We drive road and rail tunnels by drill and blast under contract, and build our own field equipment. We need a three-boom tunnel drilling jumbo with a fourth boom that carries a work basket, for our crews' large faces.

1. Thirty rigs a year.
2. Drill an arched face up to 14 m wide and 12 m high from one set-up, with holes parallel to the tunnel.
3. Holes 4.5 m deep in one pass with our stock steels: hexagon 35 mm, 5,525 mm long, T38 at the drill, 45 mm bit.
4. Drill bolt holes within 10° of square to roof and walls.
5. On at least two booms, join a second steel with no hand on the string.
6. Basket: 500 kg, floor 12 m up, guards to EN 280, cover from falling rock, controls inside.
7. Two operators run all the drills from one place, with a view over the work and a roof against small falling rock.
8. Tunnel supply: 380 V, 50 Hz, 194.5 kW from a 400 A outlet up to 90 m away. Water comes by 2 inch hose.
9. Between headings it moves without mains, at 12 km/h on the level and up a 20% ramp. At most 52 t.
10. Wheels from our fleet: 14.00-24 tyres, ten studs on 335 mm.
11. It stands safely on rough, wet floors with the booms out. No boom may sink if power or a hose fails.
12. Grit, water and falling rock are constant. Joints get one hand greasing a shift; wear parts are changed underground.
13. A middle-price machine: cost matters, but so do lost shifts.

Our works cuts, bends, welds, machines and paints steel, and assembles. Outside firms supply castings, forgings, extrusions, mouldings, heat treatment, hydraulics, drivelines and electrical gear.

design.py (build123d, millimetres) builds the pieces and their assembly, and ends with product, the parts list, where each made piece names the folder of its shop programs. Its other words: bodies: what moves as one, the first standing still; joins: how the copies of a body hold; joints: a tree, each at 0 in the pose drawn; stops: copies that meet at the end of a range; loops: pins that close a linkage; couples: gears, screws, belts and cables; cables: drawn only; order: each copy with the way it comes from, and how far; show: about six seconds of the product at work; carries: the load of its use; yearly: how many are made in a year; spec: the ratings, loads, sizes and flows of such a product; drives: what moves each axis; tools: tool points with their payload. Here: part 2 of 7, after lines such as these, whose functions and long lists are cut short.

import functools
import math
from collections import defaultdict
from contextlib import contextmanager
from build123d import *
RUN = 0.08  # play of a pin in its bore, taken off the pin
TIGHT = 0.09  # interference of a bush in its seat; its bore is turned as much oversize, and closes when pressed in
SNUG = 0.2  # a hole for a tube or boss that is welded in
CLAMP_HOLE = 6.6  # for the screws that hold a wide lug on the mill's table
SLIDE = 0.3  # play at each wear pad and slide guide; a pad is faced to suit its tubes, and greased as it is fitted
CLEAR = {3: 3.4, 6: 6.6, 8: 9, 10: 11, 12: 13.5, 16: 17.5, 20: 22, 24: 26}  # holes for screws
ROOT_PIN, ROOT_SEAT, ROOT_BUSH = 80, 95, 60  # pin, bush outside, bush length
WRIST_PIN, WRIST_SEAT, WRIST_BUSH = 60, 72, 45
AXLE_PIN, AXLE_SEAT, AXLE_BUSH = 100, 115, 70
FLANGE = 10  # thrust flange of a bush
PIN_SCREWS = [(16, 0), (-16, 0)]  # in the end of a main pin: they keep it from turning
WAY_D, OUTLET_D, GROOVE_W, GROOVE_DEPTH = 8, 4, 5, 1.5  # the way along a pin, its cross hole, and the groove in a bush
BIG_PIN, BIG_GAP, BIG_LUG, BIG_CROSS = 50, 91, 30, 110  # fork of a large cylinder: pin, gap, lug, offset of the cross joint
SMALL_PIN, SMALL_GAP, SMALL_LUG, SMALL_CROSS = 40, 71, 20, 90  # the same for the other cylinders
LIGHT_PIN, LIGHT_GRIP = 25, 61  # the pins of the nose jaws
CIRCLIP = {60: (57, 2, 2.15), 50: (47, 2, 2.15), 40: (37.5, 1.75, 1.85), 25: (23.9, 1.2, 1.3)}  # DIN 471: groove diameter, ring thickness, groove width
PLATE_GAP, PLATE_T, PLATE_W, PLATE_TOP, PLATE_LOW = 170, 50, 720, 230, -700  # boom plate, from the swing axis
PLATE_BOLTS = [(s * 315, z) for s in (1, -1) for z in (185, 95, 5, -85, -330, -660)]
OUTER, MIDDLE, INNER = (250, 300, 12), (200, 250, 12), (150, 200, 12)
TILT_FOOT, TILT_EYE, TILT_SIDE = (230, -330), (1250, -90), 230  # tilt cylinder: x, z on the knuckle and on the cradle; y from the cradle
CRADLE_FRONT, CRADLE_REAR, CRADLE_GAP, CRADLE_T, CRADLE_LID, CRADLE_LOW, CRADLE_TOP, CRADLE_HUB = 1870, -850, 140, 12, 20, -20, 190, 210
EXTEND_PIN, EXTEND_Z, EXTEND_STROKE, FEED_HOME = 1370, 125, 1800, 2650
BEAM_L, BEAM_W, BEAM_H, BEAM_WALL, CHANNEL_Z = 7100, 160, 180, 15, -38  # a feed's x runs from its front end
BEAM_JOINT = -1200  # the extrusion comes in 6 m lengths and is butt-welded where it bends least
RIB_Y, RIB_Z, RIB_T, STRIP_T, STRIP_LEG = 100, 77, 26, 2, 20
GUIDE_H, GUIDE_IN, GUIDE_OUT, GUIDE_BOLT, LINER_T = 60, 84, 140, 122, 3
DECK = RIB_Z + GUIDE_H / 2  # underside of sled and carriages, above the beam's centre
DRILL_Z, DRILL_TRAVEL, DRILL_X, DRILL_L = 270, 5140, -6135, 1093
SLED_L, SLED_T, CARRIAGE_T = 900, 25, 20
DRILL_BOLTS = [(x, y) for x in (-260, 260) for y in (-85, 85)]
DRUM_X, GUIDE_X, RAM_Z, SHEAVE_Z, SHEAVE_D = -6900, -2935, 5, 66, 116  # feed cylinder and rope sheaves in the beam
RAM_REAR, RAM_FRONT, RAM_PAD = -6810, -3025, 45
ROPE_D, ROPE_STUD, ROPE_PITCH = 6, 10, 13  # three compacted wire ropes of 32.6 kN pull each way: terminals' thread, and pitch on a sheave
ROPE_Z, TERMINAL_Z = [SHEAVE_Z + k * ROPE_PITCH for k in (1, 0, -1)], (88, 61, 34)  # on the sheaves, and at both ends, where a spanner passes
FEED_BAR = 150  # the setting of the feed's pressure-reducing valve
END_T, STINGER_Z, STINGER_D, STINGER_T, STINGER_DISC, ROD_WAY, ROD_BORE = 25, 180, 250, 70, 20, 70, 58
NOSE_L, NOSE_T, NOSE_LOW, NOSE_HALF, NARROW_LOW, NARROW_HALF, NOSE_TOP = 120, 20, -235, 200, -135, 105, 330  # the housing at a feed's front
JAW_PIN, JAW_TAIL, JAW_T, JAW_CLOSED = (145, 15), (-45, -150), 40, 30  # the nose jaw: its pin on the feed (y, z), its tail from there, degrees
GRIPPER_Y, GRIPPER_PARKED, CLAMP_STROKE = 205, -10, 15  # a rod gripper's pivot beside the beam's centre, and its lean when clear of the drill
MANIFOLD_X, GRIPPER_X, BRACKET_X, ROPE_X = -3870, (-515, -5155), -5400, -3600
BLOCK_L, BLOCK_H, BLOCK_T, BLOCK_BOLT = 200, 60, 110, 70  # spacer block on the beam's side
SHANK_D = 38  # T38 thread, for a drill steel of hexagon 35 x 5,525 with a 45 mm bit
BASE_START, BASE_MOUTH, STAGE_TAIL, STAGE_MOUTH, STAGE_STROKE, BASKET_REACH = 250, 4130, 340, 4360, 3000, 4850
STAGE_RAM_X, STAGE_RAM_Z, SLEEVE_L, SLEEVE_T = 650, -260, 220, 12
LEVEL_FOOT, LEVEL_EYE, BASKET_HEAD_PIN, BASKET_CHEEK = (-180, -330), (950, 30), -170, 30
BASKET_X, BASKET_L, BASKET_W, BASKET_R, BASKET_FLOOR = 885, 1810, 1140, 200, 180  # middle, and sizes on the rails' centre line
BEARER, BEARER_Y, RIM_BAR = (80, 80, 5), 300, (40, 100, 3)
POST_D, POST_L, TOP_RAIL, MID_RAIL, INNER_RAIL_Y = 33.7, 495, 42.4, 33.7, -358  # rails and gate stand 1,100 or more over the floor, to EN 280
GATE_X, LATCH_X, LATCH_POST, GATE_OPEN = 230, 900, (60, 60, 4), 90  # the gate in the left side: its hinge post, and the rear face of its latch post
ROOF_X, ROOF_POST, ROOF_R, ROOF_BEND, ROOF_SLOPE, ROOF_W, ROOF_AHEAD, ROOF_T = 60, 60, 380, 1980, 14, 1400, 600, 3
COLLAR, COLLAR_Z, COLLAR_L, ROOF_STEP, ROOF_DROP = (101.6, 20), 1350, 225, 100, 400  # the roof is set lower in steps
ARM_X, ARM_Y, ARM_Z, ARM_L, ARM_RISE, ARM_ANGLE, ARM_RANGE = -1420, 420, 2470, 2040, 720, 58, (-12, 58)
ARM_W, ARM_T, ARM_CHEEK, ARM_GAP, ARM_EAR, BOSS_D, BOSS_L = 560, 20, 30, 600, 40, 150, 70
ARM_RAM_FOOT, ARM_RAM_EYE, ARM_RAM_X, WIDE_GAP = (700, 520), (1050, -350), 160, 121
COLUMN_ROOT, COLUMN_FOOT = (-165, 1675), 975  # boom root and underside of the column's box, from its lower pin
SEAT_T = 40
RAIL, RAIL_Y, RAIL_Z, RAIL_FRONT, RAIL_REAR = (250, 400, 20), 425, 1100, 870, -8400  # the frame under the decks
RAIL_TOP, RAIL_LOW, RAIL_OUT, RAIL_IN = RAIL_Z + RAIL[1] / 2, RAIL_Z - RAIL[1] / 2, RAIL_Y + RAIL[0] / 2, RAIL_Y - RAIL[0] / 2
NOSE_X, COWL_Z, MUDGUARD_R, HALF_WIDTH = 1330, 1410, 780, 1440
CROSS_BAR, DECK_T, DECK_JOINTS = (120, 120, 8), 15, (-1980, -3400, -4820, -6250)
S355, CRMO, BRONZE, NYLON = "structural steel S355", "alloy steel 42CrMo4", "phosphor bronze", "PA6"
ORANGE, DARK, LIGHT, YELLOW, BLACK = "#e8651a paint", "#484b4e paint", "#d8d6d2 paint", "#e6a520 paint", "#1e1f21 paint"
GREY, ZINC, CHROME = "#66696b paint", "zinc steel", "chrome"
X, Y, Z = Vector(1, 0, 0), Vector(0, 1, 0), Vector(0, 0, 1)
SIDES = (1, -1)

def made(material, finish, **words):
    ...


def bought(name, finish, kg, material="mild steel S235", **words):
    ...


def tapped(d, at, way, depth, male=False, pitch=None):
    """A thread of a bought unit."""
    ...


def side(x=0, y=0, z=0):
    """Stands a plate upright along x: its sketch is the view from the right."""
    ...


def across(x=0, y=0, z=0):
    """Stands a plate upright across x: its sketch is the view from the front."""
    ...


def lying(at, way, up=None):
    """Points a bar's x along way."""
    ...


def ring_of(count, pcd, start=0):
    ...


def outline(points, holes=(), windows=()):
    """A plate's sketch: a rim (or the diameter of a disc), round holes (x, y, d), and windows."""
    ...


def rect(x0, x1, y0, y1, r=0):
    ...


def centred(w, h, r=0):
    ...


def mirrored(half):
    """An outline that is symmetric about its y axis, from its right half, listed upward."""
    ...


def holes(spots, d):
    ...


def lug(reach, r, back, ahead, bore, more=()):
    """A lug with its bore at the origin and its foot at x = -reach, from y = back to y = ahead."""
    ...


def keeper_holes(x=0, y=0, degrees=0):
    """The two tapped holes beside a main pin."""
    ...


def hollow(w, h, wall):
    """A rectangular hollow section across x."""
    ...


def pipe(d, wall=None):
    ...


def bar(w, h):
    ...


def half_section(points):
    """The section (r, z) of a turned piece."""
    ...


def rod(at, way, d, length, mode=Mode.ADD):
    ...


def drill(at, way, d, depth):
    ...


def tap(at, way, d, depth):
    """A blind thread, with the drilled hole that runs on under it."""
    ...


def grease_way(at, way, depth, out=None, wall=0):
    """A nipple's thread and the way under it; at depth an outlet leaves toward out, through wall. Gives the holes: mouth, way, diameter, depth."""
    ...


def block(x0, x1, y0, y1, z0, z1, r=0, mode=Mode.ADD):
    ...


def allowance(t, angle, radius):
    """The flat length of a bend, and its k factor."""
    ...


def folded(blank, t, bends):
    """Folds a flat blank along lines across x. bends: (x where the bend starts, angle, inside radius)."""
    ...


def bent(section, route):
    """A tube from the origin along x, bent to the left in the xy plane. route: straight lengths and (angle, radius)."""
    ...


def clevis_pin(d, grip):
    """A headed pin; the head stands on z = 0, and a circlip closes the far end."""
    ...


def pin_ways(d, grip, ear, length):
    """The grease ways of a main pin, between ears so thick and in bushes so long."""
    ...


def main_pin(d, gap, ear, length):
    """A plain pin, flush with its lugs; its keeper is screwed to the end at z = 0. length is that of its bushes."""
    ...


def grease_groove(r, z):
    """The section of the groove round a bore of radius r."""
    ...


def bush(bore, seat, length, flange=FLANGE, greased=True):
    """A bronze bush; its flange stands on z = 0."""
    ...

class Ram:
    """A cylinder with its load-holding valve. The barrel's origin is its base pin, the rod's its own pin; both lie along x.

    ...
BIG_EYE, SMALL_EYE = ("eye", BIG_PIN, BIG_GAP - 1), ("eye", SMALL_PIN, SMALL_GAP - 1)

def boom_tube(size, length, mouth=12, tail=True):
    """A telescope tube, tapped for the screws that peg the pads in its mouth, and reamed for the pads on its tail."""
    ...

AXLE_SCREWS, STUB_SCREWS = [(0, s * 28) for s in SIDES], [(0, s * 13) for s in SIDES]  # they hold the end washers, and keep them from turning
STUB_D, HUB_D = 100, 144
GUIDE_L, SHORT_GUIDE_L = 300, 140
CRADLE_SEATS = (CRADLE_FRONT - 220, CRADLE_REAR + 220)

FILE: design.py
@made(S355, ORANGE)
def make_cradle_top():
    def half(s):
        narrow, wide = s * (CRADLE_GAP / 2 + CRADLE_T + 12), s * GUIDE_OUT
        return [(CRADLE_REAR, wide), (CRADLE_REAR + 440, wide), (CRADLE_REAR + 540, narrow), (CRADLE_FRONT - 540, narrow), (CRADLE_FRONT - 440, wide),
                (CRADLE_FRONT, wide)]
    bolts = [(x + a * (GUIDE_L / 2 - 40), s * GUIDE_BOLT, 16) for x in CRADLE_SEATS for a in SIDES for s in SIDES]
    with BuildPart() as p:
        extrude(outline(half(-1) + half(1)[::-1], bolts), CRADLE_LID / 2, both=True)
    return p.part


@made(S355, ORANGE)
def make_cradle_floor():
    with BuildPart() as p:
        extrude(outline(rect(200, CRADLE_FRONT, -CRADLE_GAP / 2, CRADLE_GAP / 2)), CRADLE_T / 2, both=True)
    return p.part


@made(S355, ORANGE)
def make_cradle_hub():
    with BuildPart() as p:
        revolve(half_section([(AXLE_SEAT / 2, 0), (HUB_D / 2, 0), (HUB_D / 2, CRADLE_HUB), (AXLE_SEAT / 2, CRADLE_HUB),
                (AXLE_SEAT / 2, CRADLE_HUB - AXLE_BUSH - 2), (AXLE_SEAT / 2 - 4, CRADLE_HUB - AXLE_BUSH - 2), (AXLE_SEAT / 2 - 4, AXLE_BUSH + 2),
                (AXLE_SEAT / 2, AXLE_BUSH + 2)]), Axis.Z)
    return p.part


@made(CRMO, ORANGE)
def make_tilt_stub():
    """z = 0 is the cradle's middle; the tilt cylinder's eye runs on the thin end."""
    r, back, shoulder, end = (BIG_PIN - RUN) / 2, -95, TILT_SIDE - 30.5, TILT_SIDE + 30.5
    with BuildPart() as p:
        revolve(half_section([(0, back), (STUB_D / 2, back), (STUB_D / 2, shoulder), (r, shoulder), (r, end - 1), (r - 1, end), (0, end)]), Axis.Z)
        for x, y in STUB_SCREWS:
            tap((x, y, end), -Z, 10, 20)
        ways = grease_way((0, 0, back), Z, TILT_SIDE - back, Y, BIG_PIN / 2)
    p.part.ways = ways
    return p.part


@made(S355, ORANGE)
def make_stub_washer():
    with BuildPart() as p:
        extrude(outline(STUB_D, holes(STUB_SCREWS, CLEAR[10])), 5, both=True)
    return p.part


LINER_W, LINER_BACK = RIB_T + 2 * (STRIP_T + SLIDE + LINER_T), RIB_Y + STRIP_T + SLIDE + LINER_T
PEG_SEAT, PEG_SEAT_D, PEG_RELIEF = 12, 20, 6  # the peg screw is tightened on a counterbore, with its head flush


def slide_guide(length, bolt):
    """Grips one rib of the feed beam; the rib's middle is at z = 0. A cap screw pegs the liner, and the bolts' play sets it up to the rib."""
    with BuildPart() as p:
        block(-length / 2, length / 2, GUIDE_IN, GUIDE_OUT, -GUIDE_H / 2, GUIDE_H / 2)
        block(-length / 2, length / 2, GUIDE_IN, LINER_BACK, -LINER_W / 2, LINER_W / 2, mode=Mode.SUBTRACT)
        for s in SIDES:
            drill((s * (length / 2 - 40), GUIDE_BOLT, -GUIDE_H / 2), Z, CLEAR[bolt], GUIDE_H)
        for d, depth in ((12, GUIDE_OUT - LINER_BACK), (CLEAR[12], PEG_SEAT + PEG_RELIEF), (PEG_SEAT_D, PEG_SEAT)):
            drill((0, GUIDE_OUT, 0), -Y, d, depth)
    return p.part


def liner(length):
    """A wear channel between a guide and the beam's strip; its back is at z = 0"""
    h, leg = LINER_W / 2, LINER_BACK - GUIDE_IN
    with BuildPart() as p:
        extrude(across() * outline(mirrored([(h, 0), (h, leg), (h - LINER_T, leg), (h - LINER_T, LINER_T)])), length / 2, both=True)
        drill((0, 0, 0), Z, 12.5, LINER_T)
    return p.part


@made(NYLON, "#d8d2b8 plastic")
def make_slide_liner():
    return liner(GUIDE_L)


@made(NYLON, "#d8d2b8 plastic")
def make_carriage_liner():
    return liner(SHORT_GUIDE_L)


@made("aluminium 7075-T6", "aluminium")
def make_slide_guide():
    return slide_guide(GUIDE_L, 16)


@made("aluminium 7075-T6", "aluminium")
def make_carriage_guide():
    return slide_guide(SHORT_GUIDE_L, 12)


# ---------------------------------------------------------------- feed

END_BOLTS = [(s * (BEAM_W / 2), u * RIB_Z) for s in SIDES for u in SIDES]
STRIP_SCREW = 60
ROPE_BOLTS = [(s * 45, 30) for s in SIDES]
BRACKET_BOLTS = [(x, s * 25) for x in (-90, 90) for s in SIDES]


def beam_section():
    """A closed cell under an open channel for the feed cylinder, with four guide ribs."""
    w, h, inner, rib = BEAM_W / 2, BEAM_H / 2, BEAM_W / 2 - BEAM_WALL, BEAM_H / 2 - RIB_T
    half = [(RIB_Y, -h), (RIB_Y, -rib), (w, -rib), (w, rib), (RIB_Y, rib), (RIB_Y, h), (inner, h), (inner, CHANNEL_Z)]
    return mirrored(half), rect(-inner, inner, -h + BEAM_WALL, CHANNEL_Z - 10)


def beam_length(end, way, brackets):
    """The beam from one end to its joint, tapped for the end plate, the strips and the brackets."""
    edge, cell = beam_section()
    with BuildPart() as p:
        extrude(across(end) * outline(edge, windows=[cell]), abs(BEAM_JOINT - end), dir=way)
        for y, z in END_BOLTS:
            s = math.copysign(1, y)
            tap((end, y, z), way, 12, 33)
            tap((end + way.X * STRIP_SCREW, s * RIB_Y, z), Y * -s, 6, 17)
        for x in brackets:
            for a in SIDES:
                for s in SIDES:
                    drill((x + a * BLOCK_BOLT, s * BEAM_W / 2, 0), Y * -s, 12, BEAM_WALL)
    return p.part


@made("aluminium 6063-T6", "#8f8c86 paint")
def make_feed_beam_front():
    return beam_length(0, -X, GRIPPER_X[:1])


@made("aluminium 6063-T6", "#8f8c86 paint")
def make_feed_beam():
    with BuildPart() as p:
        add(beam_length(-BEAM_L, X, (MANIFOLD_X, GRIPPER_X[1])))
        for x, z in ROPE_BOLTS:
            drill((ROPE_X + x, BEAM_W / 2, z), -Y, CLEAR[12], BEAM_WALL)
        for x, y in BRACKET_BOLTS:
            drill((BRACKET_X + x, y, -BEAM_H / 2), Z, 12, BEAM_WALL)
    return p.part


@made("stainless steel 304", "stainless steel 304")
def make_guide_strip():
    """A channel that sheathes half of a rib; its back is at z = 0."""
    h = RIB_T / 2 + STRIP_T
    with BuildPart() as p:
        extrude(across() * outline(mirrored([(h, 0), (h, STRIP_LEG), (h - STRIP_T, STRIP_LEG), (h - STRIP_T, STRIP_T)])), BEAM_L / 2, dir=X)
        drill((STRIP_SCREW, 0, 0), Z, CLEAR[6], STRIP_T)
    return p.part


PAD_BOLTS, NOSE_PINS = [(s * 70, STINGER_Z - 50) for s in SIDES], [(s * JAW_PIN[0], JAW_PIN[1]) for s in SIDES]
NOSE_GAP, NOSE_HOSES, NOSE_CHIN = NOSE_L - 2 * NOSE_T, -70, 50
WIDE_NOSE = mirrored([(NOSE_HALF, NOSE_LOW), (140, 45, 35), (125, 130, -30), (0, DRILL_Z - 20, 80)])
JAW_HUB, JAW_SEAT = 48, 40  # radius of the jaw round its pin, and its bush's outside
JAW_REACH = math.hypot(JAW_PIN[0], DRILL_Z - JAW_PIN[1])
JAW_RAM = Ram("Jaw cylinder", 40, 22, 50, 283, 80, ("eye", LIGHT_PIN, NOSE_GAP - 1), ("fork", LIGHT_PIN, JAW_T + 1, 10), valve=None)


def nose_plate(edge, *openings):
    with BuildPart() as p:
        extrude(outline(edge, [(0, DRILL_Z, ROD_WAY), *openings]), NOSE_T / 2, both=True)
    return p.part


@made(S355, ORANGE)
def make_wide_nose_back():
    return nose_plate(WIDE_NOSE, *holes(END_BOLTS, CLEAR[12]), *holes(NOSE_PINS, LIGHT_PIN))


@made(S355, ORANGE)
def make_wide_nose_front():
    return nose_plate(WIDE_NOSE, *holes(PAD_BOLTS, CLEAR[12]), *holes(NOSE_PINS, LIGHT_PIN), *holes([(0, -70), (0, -145)], 22))


@made(S355, ORANGE)
def make_nose_floor():
    """The jaw cylinder's hoses come up through it."""
    with BuildPart() as p:
        extrude(outline(centred(NOSE_GAP, 2 * NOSE_HALF), [(0, NOSE_HOSES, 50)]), 6, both=True)
    return p.part


@made(S355, ORANGE)
def make_nose_anvil():
    """The jaw presses the coupling on it, while the drill screws a steel on or off."""
    with BuildPart() as p:
        extrude(Pos(-NOSE_GAP / 2, 0) * bar(30, 60), NOSE_GAP)
    return p.part


@made(S355, ORANGE)
def make_nose_jaw():
    """Its pin is at the origin, and its seat faces -x."""
    edge = [(*JAW_TAIL, 26), (-10, -125, 35), (0, 0, JAW_HUB), (50, 150), (55, JAW_REACH - 60, 42), (22, JAW_REACH + 18, 32), (-14, JAW_REACH + 42),
            (-14, JAW_REACH + 27.5), (0, JAW_REACH, -27.5), (-14, JAW_REACH - 27.5), (-10, 170), (-46, 10), (-32, -115)]
    with BuildPart() as p:
        extrude(outline(edge, [(0, 0, JAW_SEAT), (*JAW_TAIL, LIGHT_PIN), *holes([(0, -80), (12, 110)], CLAMP_HOLE)]), JAW_T / 2, both=True)
        ways = grease_way((JAW_HUB + 0.5, 0, 0), -X, JAW_HUB - JAW_SEAT / 2)
    p.part.ways = ways
    return p.part


@made(BRONZE, BRONZE)
def make_jaw_bush():
    """Pressed in with its hole under the jaw's nipple."""
    length = NOSE_GAP - 1
    hole = (Vector(JAW_SEAT / 2 + TIGHT, 0, -length / 2), -X, OUTLET_D, (JAW_SEAT - LIGHT_PIN) / 2)
    with BuildPart() as p:
        add(bush(LIGHT_PIN, JAW_SEAT, length, flange=0))
        drill(*hole)
    p.part.ways = [hole]
    return p.part


@made(S355, ORANGE)
def make_narrow_nose_back():
    return nose_plate(rect(-NARROW_HALF, NARROW_HALF, NARROW_LOW, NOSE_TOP), *holes(END_BOLTS, CLEAR[12]))


@made(S355, ORANGE)
def make_narrow_nose_front():
    return nose_plate(rect(-NARROW_HALF, NARROW_HALF, NOSE_CHIN, NOSE_TOP), *holes(PAD_BOLTS, CLEAR[12]))


@made(S355, ORANGE)
def make_nose_wall():
    with BuildPart() as p:
        extrude(outline([(-30, NARROW_LOW), (65, NARROW_LOW + 15, 15), (NOSE_L, NOSE_CHIN), (NOSE_L, NOSE_TOP), (-5, NOSE_TOP - 15, 15), (-20, 180),
                (0, 170), (0, 120), (-40, 105)]), 5, both=True)
    return p.part


@made(NYLON, "#d8d2b8 plastic")
def make_rod_bush():
    """The drill steel runs in it, and a coupling passes"""
    return bush(ROD_BORE, ROD_WAY, NOSE_T, flange=8, greased=False)


def steel_notch():
    """The way for the drill steel through the pad and its disc."""
    return outline([(-ROD_WAY / 2, STINGER_D), (0, DRILL_Z - STINGER_Z, ROD_WAY / 2), (ROD_WAY / 2, STINGER_D)])


@made(S355, ORANGE)
def make_stinger_disc():
    with BuildPart() as p:
        extrude((outline(STINGER_D - 10, [(y, z - STINGER_Z, 12) for y, z in PAD_BOLTS]) - steel_notch()).face(), STINGER_DISC / 2, both=True)
    return p.part


@made("rubber NR", "#8a8b8c plastic")
def make_nose_pad():
    """Bonded to its disc, and pressed against the rock while the hole is drilled. Grooves in its back keep the walls even"""
    r, deep = STINGER_D / 2, STINGER_T - 16
    grooves = [point for at in (20, 57, 94) for point in ((at - 11, 0), (at - 9, deep), (at + 8, deep), (at + 11, 0))]
    with BuildPart() as p:
        revolve(half_section([(0, 0), *grooves, (r, 0), (r - 2, STINGER_T - 16), (r - 18, STINGER_T), (0, STINGER_T)]), Axis.Z)
        extrude(steel_notch(), STINGER_T, dir=Z, mode=Mode.SUBTRACT)
    return p.part


@made(S355, ORANGE)
def make_feed_end_plate():
    with BuildPart() as p:
        extrude(outline(centred(230, 210, 15), [*holes(END_BOLTS, CLEAR[12]), (0, RAM_Z, CLEAR[20])]), END_T / 2, both=True)
    return p.part


FIXED_L, FIXED_T, FIXED_THREAD = 170, 20, 20  # the rope clamp, and how deep a terminal is screwed into it
FIXED_Y = BEAM_W / 2 - BEAM_WALL - FIXED_T / 2


@made(S355, ZINC)
def make_rope_clamp():
    """Holds the fixed ends of all six wire ropes, in the beam's channel"""
    with BuildPart() as p:
        extrude(outline(rect(-FIXED_L / 2, FIXED_L / 2, 12, TERMINAL_Z[0] + FIXED_T / 2, 2), holes(ROPE_BOLTS, 12)), FIXED_T / 2, both=True)
        for s in SIDES:
            for z in TERMINAL_Z:
                tap((s * FIXED_L / 2, z, 0), X * -s, ROPE_STUD, FIXED_THREAD + 2)
    return p.part


@made(S355, ORANGE)
def make_extension_bracket():
    with BuildPart() as p:
        extrude(outline(centred(230, 140, 10), holes(BRACKET_BOLTS, CLEAR[12])), 6, both=True)
    return p.part


FEED_Z = CRADLE_TOP + DECK  # the beam's centre in the cradle


@made(S355, ORANGE)
def make_extension_lug():
    with BuildPart() as p:
        extrude(lug(FEED_Z - EXTEND_Z - BEAM_H / 2 - 12, 42, -60, 60, SMALL_PIN), SMALL_LUG / 2, both=True)
    return p.part


@made(S355, ORANGE)
def make_spacer_block():
    with BuildPart() as p:
        extrude(Pos(-BLOCK_L / 2, 0) * bar(BLOCK_T, BLOCK_H), BLOCK_L)
        for s in SIDES:
            drill((s * BLOCK_BOLT, -BLOCK_T / 2, 0), Y, CLEAR[12], BLOCK_T)
    return p.part


UPRIGHT_T, UPRIGHT_BOLTS = 15, [(0, 175), (0, 230)]
UPRIGHT_Y = BEAM_W / 2 + BLOCK_T + UPRIGHT_T  # outer face of an upright


@made(S355, ORANGE)
def make_upright():
    with BuildPart() as p:
        extrude(outline(mirrored([(90, -30, 10), (90, 40, 10), (35, 250, 15)]),
                [(-BLOCK_BOLT, 0, CLEAR[12]), (BLOCK_BOLT, 0, CLEAR[12]), *holes(UPRIGHT_BOLTS, 12)]), UPRIGHT_T / 2, both=True)
    return p.part


HOSE_Z = range(186, 347, 32)  # the six runs round the drum: percussion, return, rotation both ways, flushing water, oiled air
MANIFOLD_T, MANIFOLD_Z, GUARD_RAIL, GUARD_RAIL_L = 60, 300, (40, 40, 3), 1600


@made(S355, ORANGE)
def make_guard_rail():
    """Keeps the hose loop off the slide guides."""
    with BuildPart() as p:
        extrude(hollow(*GUARD_RAIL), GUARD_RAIL_L)
    return p.part


# The reducing valve also relieves the feed cylinder when the drill is pushed back, and so caps the ropes' pull
MANIFOLD_UNIT = f"hose bulkhead manifold with {FEED_BAR} bar pressure-reducing and relieving feed valve"


def feed_manifold(valves):
    with BuildPart() as p:
        extrude(side(0, MANIFOLD_T) * outline(rect(-45, 45, 160, 400, 6), holes(UPRIGHT_BOLTS, CLEAR[12])), MANIFOLD_T, dir=-Y)
        for s in SIDES:
            block(s * 45 - 25, s * 45 + 25, 0, 110, 185, 385, 8)
        rod((0, MANIFOLD_T / 2, 160), -Z, 28, 40)  # the reducing valve's cartridge
        for k in range(valves):
            block(-60, 60, 110, 155, 255 + 44 * k, 295 + 44 * k, 6)
    return p.part


@bought(MANIFOLD_UNIT + " and 24 V flushing valve", "aluminium", 6, "aluminium 6061-T6")
def make_feed_manifold():
    return feed_manifold(0)


# Its selector valves give one pair of hoses to the grippers' swing, their clamps, or the nose jaw
@bought(MANIFOLD_UNIT + ", 24 V flushing valve and three 24 V selector valves", "aluminium", 10, "aluminium 6061-T6")
def make_side_feed_manifold():
    return feed_manifold(3)


# A rod gripper swings an extension steel in to the drill line. Its arm's sketch is seen along the beam, with the beam toward -x.
GRIPPER_L, GRIPPER_IN = math.hypot(GRIPPER_Y, DRILL_Z), math.degrees(math.atan2(GRIPPER_Y, DRILL_Z))
GRIPPER_T, SWING_D, SWING_L, SWING_SHAFT, SWING_NOSE = 20, 104, 130, 60, 25  # plates; the swing actuator, and its shaft's end from the lug's middle
SWING_BOLTS, GRIPPER_BOLTS, CLAMP_BOLTS = ring_of(4, 84, 45), ring_of(4, 40, 45), [(s * 20, 212) for s in SIDES]
CLAMP_T, CLAMP_FOOT, CLAMP_TOP, CLAMP_JAW = 50, 195, 285, 289  # the clamp cylinder, and the underside of its jaw
GRIPPER_HEAD = [(35, GRIPPER_L - 30, 22), (8, GRIPPER_L + 10, 36), (-44, GRIPPER_L + 36), (-44, GRIPPER_L + 18), (0, GRIPPER_L, -18),
                (0, GRIPPER_L - 14, -18), (-44, GRIPPER_L - 32)]
SWING_UNIT = "helical rotary actuator, 180 deg, 190 Nm at 207 bar, with counterbalance valve"
CLAMP_UNIT = f"hydraulic block cylinder 25/16 x {CLAMP_STROKE}, 230 bar, with pilot check valve"


@made(S355, ORANGE)
def make_gripper_foot():
    with BuildPart() as p:
        extrude(outline(centred(BLOCK_L, BLOCK_H, 8), [(s * BLOCK_BOLT, 0, CLEAR[12]) for s in SIDES]), GRIPPER_T / 2, both=True)
    return p.part


@made(S355, ORANGE)
def make_gripper_lug():
    """Its neck passes between the guides of sled and cradle."""
    reach, neck = GRIPPER_Y - BEAM_W / 2 - GRIPPER_T, BLOCK_H / 2
    with BuildPart() as p:
        extrude(outline([(-reach, -neck), (-58, -neck), (0, 0, 56), (-58, neck), (-reach, neck)], [(0, 0, SWING_SHAFT + 2), *holes(SWING_BOLTS, CLEAR[8])]),
                GRIPPER_T / 2, both=True)
    return p.part


@bought(SWING_UNIT, ORANGE, 4.4, threads=[tapped(8, (0, y, z), -X, 20) for y, z in SWING_BOLTS])
def make_swing_actuator():
    """x = 0 is its mounting face."""
    with BuildPart() as p:
        rod((0, 0, 0), -X, SWING_D, SWING_L)
        drill((0, 0, 0), -X, SWING_SHAFT + 0.2, 110.2)
        drill((-89.8, 0, 0), -X, 76.2, 20.4)
        for y, z in SWING_BOLTS:
            drill((0, y, z), -X, 8, 20)
    return p.part


@bought(SWING_UNIT, "blackened steel", 2, threads=[tapped(8, (SWING_NOSE + GRIPPER_T / 2, y, z), -X, 20) for y, z in GRIPPER_BOLTS])
def make_swing_actuator_shaft():
    end = SWING_NOSE + GRIPPER_T / 2
    with BuildPart() as p:
        rod((end, 0, 0), -X, SWING_SHAFT, end + 110)
        rod((-90, 0, 0), -X, 76, 20)
        for y, z in GRIPPER_BOLTS:
            drill((end, y, z), -X, 8, 20)
    return p.part


@made(S355, ORANGE)
def make_gripper_arm():
    with BuildPart() as p:
        extrude(outline([(0, 0, 50), (70, 130, 35), *GRIPPER_HEAD, (-44, 185), (-15, 138)], [*holes(GRIPPER_BOLTS, CLEAR[8]), *holes(CLAMP_BOLTS, 10)]),
                GRIPPER_T / 2, both=True)
    return p.part


@made(S355, ORANGE)
def make_gripper_cheek():
    """The second hook: the jaw presses the steel up between it and the arm."""
    with BuildPart() as p:
        extrude(outline([(-32, CLAMP_FOOT + 12, 12), (45, CLAMP_FOOT + 12, 12), *GRIPPER_HEAD], holes(CLAMP_BOLTS, CLEAR[10])), 5, both=True)
    return p.part


@bought(CLAMP_UNIT, ORANGE, 2)
def make_clamp_cylinder():
    with BuildPart() as p:
        block(-CLAMP_T / 2, CLAMP_T / 2, -34, 60, CLAMP_FOOT, CLAMP_TOP, 4)
        drill((0, 0, CLAMP_TOP - 55), Z, 25, 25 + CLAMP_STROKE)
        drill((0, 0, CLAMP_TOP), -Z, 16.2, 20)
        for y, z in CLAMP_BOLTS:
            drill((-CLAMP_T / 2, y, z), X, CLEAR[10], CLAMP_T)
    return p.part


@bought(CLAMP_UNIT, CHROME, 0.15, CRMO, threads=[tapped(10, (0, 0, CLAMP_JAW), Z, 16, male=True)])
def make_clamp_piston():
    with BuildPart() as p:
        rod((0, 0, CLAMP_TOP - 55), Z, 24.8, 25)
        rod((0, 0, CLAMP_JAW), -Z, 16, 40)
        rod((0, 0, CLAMP_JAW), Z, 10, 16)
    return p.part


@made(S355, ZINC)
def make_gripper_jaw():
    with BuildPart() as p:
        extrude(outline(34, [(0, 0, 10)]), 10, both=True)
    return p.part


SLED_GUIDES = (-SLED_L / 2 + GUIDE_L / 2, SLED_L / 2 - GUIDE_L / 2)


@made(S355, ORANGE)
def make_sled():
    bolts = [(x + a * (GUIDE_L / 2 - 40), s * GUIDE_BOLT, 16) for x in SLED_GUIDES for a in SIDES for s in SIDES]
    with BuildPart() as p:
        extrude(outline(rect(-SLED_L / 2 - 135, SLED_L / 2, -GUIDE_OUT - 5, GUIDE_OUT + 5, 40), [*bolts, *holes(DRILL_BOLTS, 20)]), SLED_T / 2,
                both=True)
    return p.part


ANCHOR_X, ANCHOR_Y, ANCHOR_R, ANCHOR_T = 60, -48, 14, 40
TERMINAL_L, TERMINAL_IN, SWAGE_D, SWAGE_L = 100, 35, 12.5, 60  # a terminal's thread, how far it passes an anchor's middle, and its shank


@made(S355, ORANGE)
def make_rope_anchor():
    """Hangs from the sled into the beam's channel"""
    with BuildPart() as p:
        extrude(outline([(ANCHOR_Y - ANCHOR_R, DECK), (ANCHOR_Y, TERMINAL_Z[-1], ANCHOR_R), (ANCHOR_Y + 22, DECK)],
                [(ANCHOR_Y, z, CLEAR[ROPE_STUD]) for z in TERMINAL_Z]), ANCHOR_T / 2, both=True)
    return p.part


# One on each end of a rope: at the clamp a nut locks it, and at the sled two nuts draw the rope taut.
# Three ropes come as a set of one length, and are drawn up alike
@bought(f"swaged threaded terminal M{ROPE_STUD} for {ROPE_D} mm wire rope", "stainless steel 304", 0.1, "stainless steel 304",
        threads=[tapped(ROPE_STUD, (0, 0, 0), Z, TERMINAL_L, male=True)])
def make_rope_tensioner():
    with BuildPart() as p:
        rod((0, 0, 0), Z, ROPE_STUD, TERMINAL_L)
        rod((0, 0, TERMINAL_L), Z, SWAGE_D, SWAGE_L)
    return p.part


CARRIAGE_PAD = GUIDE_X - RAM_FRONT + RAM_PAD
DRUM_FOOT = [(0, s * 70) for s in SIDES]
CARRIAGE_BOLTS = [(a * (SHORT_GUIDE_L / 2 - 40), s * GUIDE_BOLT) for a in SIDES for s in SIDES]


@made(S355, ORANGE)
def make_carriage():
    """One at each end of the feed cylinder; the sheave's axle is at the origin, the barrel toward -x."""
    with BuildPart() as p:
        extrude(outline(rect(-CARRIAGE_PAD - 45, 85, -GUIDE_OUT, GUIDE_OUT, 20),
                [*holes(CARRIAGE_BOLTS, 12), (0, 0, BIG_PIN + SNUG), *holes(DRUM_FOOT, 12),
                *[(-CARRIAGE_PAD + s * 20, 0, CLEAR[16]) for s in SIDES]]), CARRIAGE_T / 2, both=True)
    return p.part


SHEAVE_T, SHEAVE_RIM, ROPE_SEAT, ROPE_FLARE = 42, 126, 3.2, 45  # the rope grooves' radius and opening angle are to ISO 16625
SHEAVE_ROOT = SHEAVE_D - ROPE_D


@made(BRONZE, BRONZE)
def make_sheave():
    """Its rim runs close to the channel's walls, which keep the ropes in their grooves."""
    centre, mouth, flank = SHEAVE_ROOT / 2 + ROPE_SEAT, SHEAVE_RIM / 2 + 1, math.radians(ROPE_FLARE / 2)
    half = ROPE_SEAT / math.cos(flank) + (mouth - centre) * math.tan(flank)
    grooves = [z - SHEAVE_Z for z in ROPE_Z]
    with BuildPart() as p:
        extrude(outline(SHEAVE_RIM, [(0, 0, BIG_PIN)]), SHEAVE_T / 2, both=True)
        for z in grooves:
            revolve(Plane.XZ * outline([(mouth, z - half), (mouth, z + half), (centre, z, ROPE_SEAT)]), Axis.Z, mode=Mode.SUBTRACT)
        revolve(grease_groove(BIG_PIN / 2, 0), Axis.Z, mode=Mode.SUBTRACT)
    p.part.rope_grooves = grooves
    return p.part


@made(CRMO, ORANGE)
def make_sheave_axle():
    """Welded into a carriage from below; z = 0 is its collar's top. The rear one is greased through the hose drum's bore."""
    groove, _, width = CIRCLIP[BIG_PIN]
    r, collar_end = (BIG_PIN - RUN) / 2, SHEAVE_Z + SHEAVE_T / 2 + 0.3 - DECK
    neck, top = collar_end - SHEAVE_T - 0.6, CARRIAGE_T - 4
    with BuildPart() as p:
        revolve(half_section([(0, neck - 8), (r - 1, neck - 8), (r, neck - 7), (r, neck - width), (groove / 2, neck - width), (groove / 2, neck),
                (r, neck), (r, collar_end), (40, collar_end), (40, 0), (BIG_PIN / 2, 0), (BIG_PIN / 2, top), (0, top)]), Axis.Z)
        ways = grease_way((0, 0, top), -Z, top + DECK - SHEAVE_Z, Y, BIG_PIN / 2)
    p.part.ways = ways
    return p.part


@made(S355, ORANGE)
def make_rod_guide():
    foot = DECK + CARRIAGE_T
    with BuildPart() as p:
        extrude(outline([(-75, foot), (75, foot), (0, DRILL_Z, 62)], [(0, DRILL_Z, ROD_WAY)]), 10, both=True)
    return p.part


LINER_BOLTS, ROD_LINER_T = [(-46, DRILL_Z + 8), (-4, DRILL_Z - 47)], 12


def open_guide(edge, mouth, bolt):
    """A side feed's middle guide, with a mouth on the arc by which the grippers bring a steel in."""
    way = Pos(0, DRILL_Z) * Rot(0, 0, GRIPPER_IN) * outline([(150, mouth / 2), (0, 0, mouth / 2), (150, -mouth / 2)])
    return (outline(edge, holes(LINER_BOLTS, bolt)) - way).face()


@made(S355, ORANGE)
def make_open_rod_guide():
    foot = DECK + CARRIAGE_T
    with BuildPart() as p:
        extrude(open_guide([(-75, foot), (75, foot), (0, DRILL_Z, 66)], ROD_WAY, 8), 10, both=True)
    return p.part


@made("acetal (POM)", "#d8d2b8 plastic")
def make_open_rod_liner():
    with BuildPart() as p:
        extrude(open_guide(rect(-62, 62, DRILL_Z - 62, DRILL_Z + 62, 55), ROD_BORE, CLEAR[8]), ROD_LINER_T / 2,
                both=True)
    return p.part


DRUM_UNIT = "hose drum, 6 grooves, with axle and bearings"


@bought(DRUM_UNIT, BLACK, 19, "PA6")
def make_hose_drum():
    with BuildPart() as p:
        extrude(outline(rect(-30, 30, -95, 95, 10), [(0, 0, 44), *holes(DRUM_FOOT, CLEAR[12])]), 12)
        grooves = [point for z in HOSE_Z for point in ((178, z - 14.5), (150, z - 12.5), (150, z + 12.5), (178, z + 14.5))]
        base = DECK + CARRIAGE_T
        revolve(half_section([(22, 12), (30, 12), (30, 40), (178, 40), *[(r, z - base) for r, z in grooves], (178, HOSE_Z[-1] + 22 - base),
                (22, HOSE_Z[-1] + 22 - base)]), Axis.Z)
        for x, y in DRUM_FOOT:
            drill((x, y, 12), Z, 44, 300)
    return p.part


DRILL_UNIT = "hydraulic rock drill with geared rotation motor, 20 kW, 65 Hz, 762 Nm, T38 shank"
DRILL_NOSE = DRILL_L / 2

@bought(DRILL_UNIT, "#34373a paint", 207)
def make_rock_drill():
    """x = 0 is the middle of its feet, z = 0 the drill line."""
    foot = DECK + SLED_T - DRILL_Z
    with BuildPart() as p:
        extrude(Pos(0, 0, foot) * outline(centred(600, 220, 15), holes(DRILL_BOLTS, CLEAR[20])), 30)
        block(-300, 300, -55, 55, foot + 30, -40)
        extrude(across(-DRILL_NOSE) * outline(centred(116, 140, 25)), 700, dir=X)  # percussion cylinder and back head
        extrude(across(120) * outline([(0, 0, 90), (0, -55, 80)]), 60, dir=X)  # gear case
        rod((180, 0, 0), X, 124, 230)  # chuck housing
        rod((410, 0, 0), X, 104, DRILL_NOSE - 410)  # flushing head
        rod((-130, 85, -30), X, 84, 260)  # rotation motor
        for x in (-430, -80):  # accumulators
            rod((x, -50, 0), -Y, 130, 60)
        for s in SIDES:  # side bolts
            rod((-DRILL_NOSE, s * 50, 52), X, 26, 700)
        drill((DRILL_NOSE, 0, 0), -X, 45.2, 300)
        drill((DRILL_NOSE - 260, 0, 0), -X, 60.2, 40)
    return p.part


SHANK_END = DRILL_NOSE + 140
ROPE_THREAD = 12.7  # pitch of T38 and R32 drill threads


@bought(DRILL_UNIT, "blackened steel", 5.5, threads=[tapped(SHANK_D, (SHANK_END, 0, 0), -X, 90, True, ROPE_THREAD)])
def make_shank():
    with BuildPart() as p:
        rod((DRILL_NOSE - 299.8, 0, 0), X, 60, 39.6)
        rod((DRILL_NOSE - 299.8, 0, 0), X, 45, 339.8)
        rod((DRILL_NOSE, 0, 0), X, SHANK_D, 140)
    return p.part


# The drill steel screws in here when the rig goes to work
@bought("coupling sleeve T38", "blackened steel", 1.7, threads=[tapped(SHANK_D, (-90, 0, 0), X, 180, pitch=ROPE_THREAD)])
def make_coupling():
    with BuildPart() as p:
        extrude(Pos(-90, 0) * pipe(55, (55 - SHANK_D) / 2), 180)
    return p.part


# ---------------------------------------------------------------- basket boom

STAGE_RAM = Ram("First stage cylinder", 70, 50, 86, STAGE_MOUTH - SLEEVE_L / 2 - STAGE_RAM_X, STAGE_STROKE, BIG_EYE, BIG_EYE, valve=None)
INNER_RAM = Ram("Second stage cylinder", 70, 56, 86, BASKET_REACH + BASKET_HEAD_PIN - STAGE_TAIL, STAGE_STROKE, ("stud", 24), ("eye", BIG_PIN, 100),
        valve=None)
LEVEL_RAM = Ram("Levelling cylinder", 70, 40, 86, 780, 520, BIG_EYE, SMALL_EYE, ORANGE, valve=None)


@made(S355, ORANGE)
def make_basket_base_tube():
    return boom_tube(OUTER, BASE_MOUTH - BASE_START, tail=False)


@made(S355, DARK)
def make_basket_middle_tube():
    return boom_tube(MIDDLE, STAGE_MOUTH - STAGE_TAIL)


INNER_TAIL, INNER_END = STAGE_TAIL + 40 - BASKET_REACH, -260


@made(S355, DARK)
def make_basket_inner_tube():
    return boom_tube(INNER, INNER_END - INNER_TAIL, mouth=None)


SLEEVE = (MIDDLE[0] + 2 * SLEEVE_T, MIDDLE[1] + 2 * SLEEVE_T, SLEEVE_T)


@made(S355, ORANGE)
def make_stage_sleeve():
    return boom_tube(SLEEVE, SLEEVE_L, mouth=CLEAR[12], tail=False)


@made(S355, DARK)
def make_stage_tail_plate():
    with BuildPart() as p:
        extrude(outline(centred(MIDDLE[0] - 16, MIDDLE[1] - 16, 16), [(0, 0, 24)]), 12.5, both=True)
    return p.part


@made(S355, ORANGE)
def make_stage_base_lug():
    with BuildPart() as p:
        extrude(lug(-STAGE_RAM_Z - OUTER[1] / 2, 48, -120, 120, BIG_PIN), BIG_LUG / 2, both=True)
    return p.part


@made(S355, ORANGE)
def make_stage_sleeve_lug():
    with BuildPart() as p:
        extrude(lug(-STAGE_RAM_Z - SLEEVE[1] / 2, 50, -90, 90, BIG_PIN), BIG_LUG / 2, both=True)
    return p.part


@made(S355, ORANGE)
def make_barrel_stirrup():
    """Holds the front of the first stage's barrel under the base section."""
    drop = -STAGE_RAM_Z - OUTER[1] / 2
    with BuildPart() as p:
        extrude(outline([(-115, drop), (-80, -45, 35), (80, -45, 35), (115, drop)], windows=[centred(BIG_GAP + 1, STAGE_RAM.outside + 4, 3)]), 10,
                both=True)
    return p.part


@made(S355, ORANGE)
def make_basket_head_cheek():
    with BuildPart() as p:
        extrude(outline([(-450, -110), (-330, -190), (-80, -190), (0, 0, 85), (-450, 100)],
                [(0, 0, WRIST_PIN), (BASKET_HEAD_PIN, 0, BIG_PIN), *keeper_holes(degrees=90)]), BASKET_CHEEK / 2, both=True)
    return p.part


@made(S355, ORANGE)
def make_basket_head_floor():
    with BuildPart() as p:
        extrude(outline(rect(-330, -108, -100, 100)), 10, both=True)
    return p.part


@made(S355, ORANGE)
def make_levelling_lug():
    with BuildPart() as p:
        extrude(lug(-LEVEL_FOOT[1] - 210, 50, -140, 70, BIG_PIN), BIG_LUG / 2, both=True)
    return p.part


@made(CRMO, ZINC)
def make_basket_pin():
    return main_pin(WRIST_PIN, INNER[0], BASKET_CHEEK, WRIST_BUSH)


@made(CRMO, ZINC)
def make_basket_head_pin():
    return clevis_pin(BIG_PIN, INNER[0] + 2 * BASKET_CHEEK)


# ---------------------------------------------------------------- basket

BASKET_HUB, BASKET_HUB_D = INNER[0] - 2 * FLANGE - 1, 110
BEARER_Z = BASKET_FLOOR - BEARER[1] / 2
CROSS_BEARERS = (150, 780, 1330)


@made(S355, ORANGE)
def make_basket_hub():
    with BuildPart() as p:
        revolve(half_section([(WRIST_SEAT / 2, 0), (BASKET_HUB_D / 2, 0), (BASKET_HUB_D / 2, BASKET_HUB), (WRIST_SEAT / 2, BASKET_HUB)]), Axis.Z)
    return p.part


@made(S355, ORANGE)
def make_basket_bracket():
    top = BASKET_FLOOR - BEARER[1]
    with BuildPart() as p:
        extrude(outline([(0, 0, 78), (330, 30), (820, 50), (*LEVEL_EYE, 42), (1370, top - 25), (1370, top), (70, top)],
                [(0, 0, BASKET_HUB_D + SNUG), (*LEVEL_EYE, SMALL_PIN + 0.3)]), SMALL_LUG / 2, both=True)
    return p.part


@made(S355, ORANGE)
def make_floor_bearer():
    with BuildPart() as p:
        extrude(hollow(*BEARER), BASKET_L + 280)
    return p.part


@made(S355, ORANGE)
def make_floor_cross_bearer():
    with BuildPart() as p:
        extrude(hollow(*BEARER), 2 * BEARER_Y - BEARER[0])
    return p.part


MESH_T, MESH_PITCH, MESH_HOLE = 6, 90, 36


@made(S355, ORANGE)
def make_mesh_floor():
    length, width = BASKET_L - RIM_BAR[0], BASKET_W - RIM_BAR[0]
    spots = [(i * MESH_PITCH / 2, j * MESH_PITCH / 2) for i in range(-18, 19) for j in range(-11, 12) if (i + j) % 2]
    clear = lambda x, y: math.hypot(max(abs(x) - length / 2 + BASKET_R, 0), max(abs(y) - width / 2 + BASKET_R, 0)) < BASKET_R - MESH_HOLE - 8
    open_floor = lambda x, y: abs(y) > BEARER_Y + 55 or abs(y) < BEARER_Y - 55 and x + BASKET_X > CROSS_BEARERS[2] + 60
    mesh = [[(x + dx, y + dy) for dx, dy in ring_of(4, 2 * MESH_HOLE)] for x, y in spots if clear(x, y) and open_floor(x, y)]
    with BuildPart() as p:
        extrude(outline(centred(length, width, BASKET_R - RIM_BAR[0] / 2), windows=mesh), MESH_T / 2, both=True)
    return p.part


HALF_HOOP = [BASKET_L / 2 - BASKET_R, (90, BASKET_R), BASKET_W - 2 * BASKET_R, (90, BASKET_R), BASKET_L / 2 - BASKET_R]


@made(S355, ORANGE)
def make_basket_rim():
    return bent(hollow(*RIM_BAR), HALF_HOOP)


KNEE_Z = BASKET_FLOOR + RIM_BAR[1] + POST_L + MID_RAIL / 2
HAND_Z = KNEE_Z + MID_RAIL / 2 + POST_L + TOP_RAIL / 2
RAIL_END = GATE_X + 30  # the rear rails run from here round to the middle of the right side, the front rails on from there to the latch post
FRONT_RAIL = [*HALF_HOOP[:-1], BASKET_X + BASKET_L / 2 - BASKET_R - LATCH_X - LATCH_POST[0]]
REAR_RAIL = [RAIL_END - (BASKET_X - BASKET_L / 2 + BASKET_R), *HALF_HOOP[1:]]


@made(S355, ORANGE)
def make_front_knee_rail():
    return bent(pipe(MID_RAIL, 2.6), FRONT_RAIL)


@made(S355, ORANGE)
def make_rear_knee_rail():
    return bent(pipe(MID_RAIL, 2.6), REAR_RAIL)


@made(S355, ORANGE)
def make_front_hand_rail():
    return bent(pipe(TOP_RAIL, 2.6), FRONT_RAIL)


@made(S355, ORANGE)
def make_rear_hand_rail():
    return bent(pipe(TOP_RAIL, 2.6), REAR_RAIL)


NOTCH = 8
KNEE_SAW, HAND_SAW = 34, 42.5
KNEE_NOTCHES, HAND_NOTCHES = [(POST_L + KNEE_SAW / 2, KNEE_SAW)], [(-KNEE_SAW / 2, KNEE_SAW), (POST_L + HAND_SAW / 2, HAND_SAW)]


def notched_post(start, notches, length=POST_L):
    """A post whose ends are notched to the rails (x, diameter) that cross it along z."""
    with BuildPart() as p:
        extrude(Pos(start, 0) * pipe(POST_D, 2.6), length + NOTCH - start)
        for x, d in notches:
            drill((x, 0, -POST_D), Z, d, 2 * POST_D)
    return p.part


@made(S355, ORANGE)
def make_knee_post():
    return notched_post(0, KNEE_NOTCHES)


@made(S355, ORANGE)
def make_hand_post():
    return notched_post(-NOTCH, HAND_NOTCHES)


INNER_RAIL_L = BASKET_L - TOP_RAIL
INNER_NOTCHES = [(-HAND_SAW / 2, HAND_SAW), (INNER_RAIL_L + HAND_SAW / 2, HAND_SAW)]


@made(S355, ORANGE)
def make_inner_rail():
    """A handhold inside the top rail, where the rock can't pinch a hand."""
    return notched_post(-NOTCH, INNER_NOTCHES, INNER_RAIL_L)


@made(S355, ORANGE)
def make_latch_post():
    with BuildPart() as p:
        extrude(hollow(*LATCH_POST), HAND_Z + TOP_RAIL / 2 + 5 - BASKET_FLOOR - RIM_BAR[1])
    return p.part


GATE_SLEEVE, GATE_R, GATE_H, GATE_TAB, LATCH_Y, LATCH_Z = (42.4, 4), 70, POST_L - 50, 10, -55, HAND_Z - 130  # the latch, from the rails' line
GATE_L = LATCH_X - GATE_X - 3 - GATE_TAB - POST_D / 2


@made(S355, ORANGE)
def make_gate_sleeve():
    """Turns on the hinge post, between the two rails."""
    with BuildPart() as p:
        extrude(pipe(*GATE_SLEEVE), POST_L - 0.5)
    return p.part


@made(S355, ORANGE)
def make_gate_hoop():
    leg = GATE_L - GATE_SLEEVE[0] / 2 - GATE_R
    return bent(pipe(POST_D, 2.6), [leg, (90, GATE_R), GATE_H - 2 * GATE_R, (90, GATE_R), leg])


@made(S355, ORANGE)
def make_gate_tab():
    with BuildPart() as p:
        extrude(outline([(15, -30), (15, 30), (LATCH_Y, 0, 19)], [(LATCH_Y, 0, 13)]), GATE_TAB / 2, both=True)
    return p.part


@made(S355, ORANGE)
def make_latch_lug():
    with BuildPart() as p:
        extrude(outline([(-LATCH_POST[0] / 2, -35), (-LATCH_POST[0] / 2, 35), (LATCH_Y, 0, 24)], [(LATCH_Y, 0, 20)]), 10, both=True)
    return p.part


GATE_STOP_L = GATE_X - POST_D / 2 - ROOF_X - 38


@made(S355, ORANGE)
def make_gate_stop():
    with BuildPart() as p:
        extrude(outline(rect(0, GATE_STOP_L, -25, 25)), 4, both=True)
    return p.part


PLUNGER, PLUNGER_THREAD, PLUNGER_STROKE = "index plunger M20, 12 mm pin, with spring and knob", 18, 14


@bought(PLUNGER, ZINC, 0.12, threads=[tapped(20, (0, 0, 0), -Z, PLUNGER_THREAD, male=True)])
def make_plunger():
    with BuildPart() as p:
        with BuildSketch():
            RegularPolygon(12, 6, major_radius=False)
        extrude(amount=25)
        rod((0, 0, 0), -Z, 20, PLUNGER_THREAD)
        drill((0, 0, -PLUNGER_THREAD), Z, 12.1, 50)
        drill((0, 0, 0), Z, 16.2, 5 + PLUNGER_STROKE)
    return p.part


@bought(PLUNGER, "#1e1f21 plastic", 0.08)
def make_plunger_pin():
    with BuildPart() as p:
        rod((0, 0, -PLUNGER_THREAD - 13), Z, 12, 60)
        rod((0, 0, 0), Z, 16, 5)
        rod((0, 0, 26), Z, 34, 24)
    return p.part


ROOF_SLEEVE, ROOF_FOOT, ROOF_ARM, PLUNGER_Z = (76, 7.5), BASKET_FLOOR + MESH_T + ROOF_DROP, ROOF_AHEAD - 100, COLLAR_Z + 70
ROOF_HOLES = [PLUNGER_Z - ROOF_FOOT + drop for drop in range(0, ROOF_DROP + 1, ROOF_STEP)]


@made(S355, ORANGE)
def make_roof_sleeve():
    with BuildPart() as p:
        extrude(pipe(*ROOF_SLEEVE), COLLAR_Z - BASKET_FLOOR - MESH_T)
    return p.part


@made(S355, ORANGE)
def make_roof_collar():
    with BuildPart() as p:
        extrude(pipe(*COLLAR), COLLAR_L)
        drill((PLUNGER_Z - COLLAR_Z, 0, 0), Z, 20, COLLAR[0])
    return p.part


@made(S355, ORANGE)
def make_roof_post():
    route = [ROOF_BEND - ROOF_FOOT, (90 - ROOF_SLOPE, ROOF_R), ROOF_ARM]
    with BuildPart() as p:
        add(bent(pipe(ROOF_POST, 4), route))
        for x in ROOF_HOLES:
            drill((x, 0, 0), -Y, 13, ROOF_POST)
    p.part.route = route
    return p.part


@made(S355, ORANGE)
def make_post_cap():
    with BuildPart() as p:
        extrude(outline(ROOF_POST - 2), 1.5, both=True)
    return p.part


@made(S355, ORANGE)
def make_roof_rung():
    with BuildPart() as p:
        extrude(pipe(TOP_RAIL, 2.6), 2 * BEARER_Y - ROOF_POST)
    return p.part


@made(S355, ORANGE)
def make_basket_roof():
    """From its front edge backward; the rear is rolled down over the posts."""
    radius, angle, tail = ROOF_R + ROOF_POST / 2, 50, 170
    length = ROOF_AHEAD + allowance(ROOF_T, angle, radius)[0] + tail
    return folded(outline(rect(0, length, -ROOF_W / 2, ROOF_W / 2, 160)), ROOF_T, [(ROOF_AHEAD, -angle, radius)])


CONTROL_Z, PILOT_Y, CONTROL_BOLTS = 940, -80, [(s * 160, 0) for s in SIDES]
SECTIONS = range(-115, 116, 46)  # of a valve bank


@made(S355, ORANGE)
def make_control_bracket():
    with BuildPart() as p:
        extrude(outline(centred(2 * BEARER_Y - ROOF_SLEEVE[0], 400), [*holes(CONTROL_BOLTS, 10), (215, 150, 8), (PILOT_Y, 0, 100)]), 5, both=True)
    return p.part


@bought("proportional valve bank, 6 sections, 24 V solenoids, with relief valves and hand levers", "#2a2b2d paint", 32)
def make_valve_bank():
    """x = 0 is its mounting face."""
    with BuildPart() as p:
        extrude(across() * outline(centred(370, 120), holes(CONTROL_BOLTS, CLEAR[10])), 15)
        for y in SECTIONS:
            block(15, 120, y - 22, y + 22, -70, 70)
            for s in SIDES:
                rod((70, y, s * 70), Z * s, 38, 80)
        block(15, 100, -138, 138, -50, 50)
    return p.part


@bought("emergency stop button, 40 mm, 2 NC contacts, in a housing with an M8 stud", "#c8201c plastic", 0.3, "ABS",
        threads=[tapped(8, (0, 0, 0), -Z, 8, male=True)])
def make_stop_button():
    with BuildPart() as p:
        block(-35, 35, -35, 35, 0, 50, 6)
        rod((0, 0, 50), Z, 22, 15)
        rod((0, 0, 65), Z, 40, 14)
        rod((0, 0, 0), -Z, 8, 8)
    return p.part


@bought("LED work lamp, 24 V 50 W, with an M8 stud", "#eeeeea plastic", 1.2, "aluminium A380", threads=[tapped(8, (0, 0, 0), -Z, 8, male=True)])
def make_work_lamp():
    with BuildPart() as p:
        block(-55, 55, -55, 55, 0, 55, 14)
        block(-46, 46, -46, 46, 52, 55, 8, Mode.SUBTRACT)
        rod((0, 0, 0), -Z, 8, 8)
    return p.part


# ---------------------------------------------------------------- lifting arms and columns

ARM_TOP = [(330, 205), (1630, -10)]  # the two flanges of the arm's box, in its own x and z
ARM_UNDER = [(230, -130), (1960, -330)]
ARM_RAM = Ram("Arm cylinder", 90, 70, 110, 1520, 1230, ("eye", BIG_PIN, WIDE_GAP - 1), BIG_EYE, "#a9a8a4 paint", valve=None)
BOSS_OUT, ARM_INSIDE = ARM_GAP / 2 - FLANGE - 0.5, ARM_W / 2 - ARM_CHEEK
ARM_BULKHEAD_L, ARM_BULKHEADS = 325, [(345, 250), (1590, 1795)]  # their length, and x on the top and on the under flange


def span(line):
    return math.dist(*line)


@made(S355, LIGHT)
def make_arm_cheek():
    with BuildPart() as p:
        extrude(outline([(0, 0, 130), (230, -160), (1990, -365), (ARM_L, 0, 125), (1630, 20), (330, 235)],
                holes([(0, 0), (ARM_L, 0)], BOSS_D + SNUG)), ARM_CHEEK / 2, both=True)
    return p.part


@made(S355, LIGHT)
def make_arm_top_flange():
    with BuildPart() as p:
        extrude(outline(rect(0, span(ARM_TOP), -ARM_INSIDE, ARM_INSIDE)), ARM_T / 2, both=True)
    return p.part


@made(S355, LIGHT)
def make_arm_under_flange():
    with BuildPart() as p:
        extrude(outline(rect(0, span(ARM_UNDER), -ARM_INSIDE, ARM_INSIDE)), ARM_T / 2, both=True)
    return p.part


@made(S355, LIGHT)
def make_arm_end_plate():
    with BuildPart() as p:
        extrude(outline(rect(0, 190, -ARM_INSIDE, ARM_INSIDE)), 6, both=True)
    return p.part


def bulkhead_place(places):
    """A bulkhead stands between the two flanges, and touches each with one edge; its x runs down to the under flange."""
    flanges = [(Vector(a), (Vector(b) - Vector(a)).normalized()) for a, b in (ARM_TOP, ARM_UNDER)]
    top, under = (start + run * ((x - start.X) / run.X) for (start, run), x in zip(flanges, places))
    way = (under - top).normalized()
    first, last = (ARM_T / 2 * (1 + abs(way.dot(run))) / way.cross(run).length for _, run in flanges)
    middle = (top + under + way * (first - last)) / 2
    return lying((middle.X, 0, middle.Y), (way.X, 0, way.Y))


@made(S355, LIGHT)
def make_arm_bulkhead():
    """Closes each end of the arm's box, which keeps its shape while the boom twists it. The hole vents and drains the box"""
    with BuildPart() as p:
        extrude(outline(centred(ARM_BULKHEAD_L - SNUG, 2 * ARM_INSIDE), [(ARM_BULKHEAD_L / 2 - 40, 0, 22)]), ARM_T / 2, both=True)
    return p.part


ARM_SLOPE = math.degrees(math.atan2(ARM_UNDER[1][1] - ARM_UNDER[0][1], ARM_UNDER[1][0] - ARM_UNDER[0][0]))
ARM_LUG_REACH = -(Rot(0, 0, -ARM_SLOPE) * Pos(Vector(ARM_RAM_EYE) - Vector(ARM_UNDER[0]))).position.Y - ARM_T / 2


@made(S355, LIGHT)
def make_arm_lug():
    with BuildPart() as p:
        extrude(lug(ARM_LUG_REACH, 55, -130, 130, BIG_PIN), BIG_LUG / 2, both=True)
    return p.part


@made(S355, LIGHT)
def make_arm_boss():
    with BuildPart() as p:
        revolve(half_section([(ROOT_SEAT / 2, 0), (BOSS_D / 2, 0), (BOSS_D / 2, -BOSS_L), (ROOT_SEAT / 2, -BOSS_L)]), Axis.Z)
    return p.part


@made(S355, LIGHT)
def make_link_cheek():
    with BuildPart() as p:
        extrude(outline([(0, 0, 105), (200, -80), (ARM_L - 200, -80), (ARM_L, 0, 105), (ARM_L - 200, 80), (200, 80)],
                holes([(0, 0), (ARM_L, 0)], BOSS_D + SNUG)), ARM_CHEEK / 2, both=True)
    return p.part


@made(S355, LIGHT)
def make_link_web():
    with BuildPart() as p:
        extrude(outline(rect(200, ARM_L - 200, -ARM_INSIDE, ARM_INSIDE)), 6, both=True)
    return p.part


@made(CRMO, ZINC)
def make_arm_pin():
    grip = ARM_GAP + 2 * ARM_EAR
    with BuildPart() as p:
        rod((0, 0, 0), -Z, ROOT_PIN - RUN, grip)
        for x, y in PIN_SCREWS:
            tap((x, y, 0), -Z, 12, 24)
        ways = pin_ways(ROOT_PIN, grip, ARM_EAR, ROOT_BUSH)
    p.part.d, p.part.grip, p.part.ways = ROOT_PIN, grip, ways
    return p.part


@made(CRMO, ZINC)
def make_wide_pin():
    return clevis_pin(BIG_PIN, WIDE_GAP + 2 * BIG_LUG)


ARM_BORES = [(0, 0, ROOT_PIN), (0, ARM_RISE, ROOT_PIN), *keeper_holes(degrees=90), *keeper_holes(0, ARM_RISE, 90)]
COLUMN_OUT, COLUMN_TOP = 140, COLUMN_ROOT[1] + PLATE_TOP
COLUMN_WALL = COLUMN_ROOT[0] - 250  # the inner wall, clear of the boom plate's bolts


@made(S355, ORANGE)
def make_column_ear():
    with BuildPart() as p:
        extrude(outline([(0, 0, 120), (COLUMN_OUT, 200), (COLUMN_OUT, COLUMN_FOOT), (-440, COLUMN_FOOT), (-440, COLUMN_FOOT - 60), (-260, 640, -130),
                (-120, 350)], ARM_BORES), ARM_EAR / 2, both=True)
    return p.part


@made(S355, ORANGE)
def make_column_seat():
    with BuildPart() as p:
        extrude(outline(rect(-PLATE_W / 2, PLATE_W / 2, PLATE_LOW, PLATE_TOP), holes(PLATE_BOLTS, 20)), SEAT_T / 2, both=True)
    return p.part


@made(S355, ORANGE)
def make_column_back():
    with BuildPart() as p:
        extrude(outline([(-440, COLUMN_FOOT), (COLUMN_OUT, COLUMN_FOOT), (COLUMN_OUT, 1550), (-440, 1550)]), 10, both=True)
    return p.part


COLUMN_SLOPE = [(-ARM_GAP / 2, 1550), (ARM_GAP / 2, COLUMN_TOP - 20)]


@made(S355, ORANGE)
def make_column_outer_wall():
    with BuildPart() as p:
        extrude(outline([(-ARM_GAP / 2, 200), (ARM_GAP / 2, 200), *COLUMN_SLOPE[::-1]]), 10, both=True)
    return p.part


@made(S355, ORANGE)
def make_column_inner_wall():
    with BuildPart() as p:
        extrude(outline([(-ARM_GAP / 2, COLUMN_FOOT - 10), (ARM_GAP / 2, COLUMN_FOOT - 10), *COLUMN_SLOPE[::-1]]), 10, both=True)
    return p.part


COLUMN_OUTER_WALL = COLUMN_OUT - 25


@made(S355, ORANGE)
def make_column_roof():
    with BuildPart() as p:
        extrude(outline(rect(30, span(COLUMN_SLOPE) - 30, COLUMN_WALL + 10, COLUMN_OUTER_WALL - 10)), 6, both=True)
    return p.part


STALK_L = 860


@made(S355, ORANGE)
def make_lamp_stalk():
    with BuildPart() as p:
        extrude(hollow(40, 40, 3), STALK_L)
    return p.part


@made(S355, ORANGE)
def make_lamp_shield():
    with BuildPart() as p:
        extrude(outline(mirrored([(150, -80), (150, 60), (100, 100)]), [(s * 65, 0, 8) for s in SIDES]), 4, both=True)
    return p.part


# ---------------------------------------------------------------- frame

def stick(size, length):
    with BuildPart() as p:
        extrude(hollow(*size), length)
    return p.part


RAIL_JOINT = (RAIL_FRONT + RAIL_REAR) / 2  # each rail is butt-welded from two lengths


@made(S355, GREY)
def make_frame_rail():
    return stick(RAIL, RAIL_FRONT - RAIL_JOINT)


TIE = (300, 300, 16)


@made(S355, GREY)
def make_frame_tie():
    return stick(TIE, 2 * RAIL_IN)


@made(S355, GREY)
def make_deck_bar():
    return stick(CROSS_BAR, 2 * HALF_WIDTH)


REAR_DECK_Y = 820
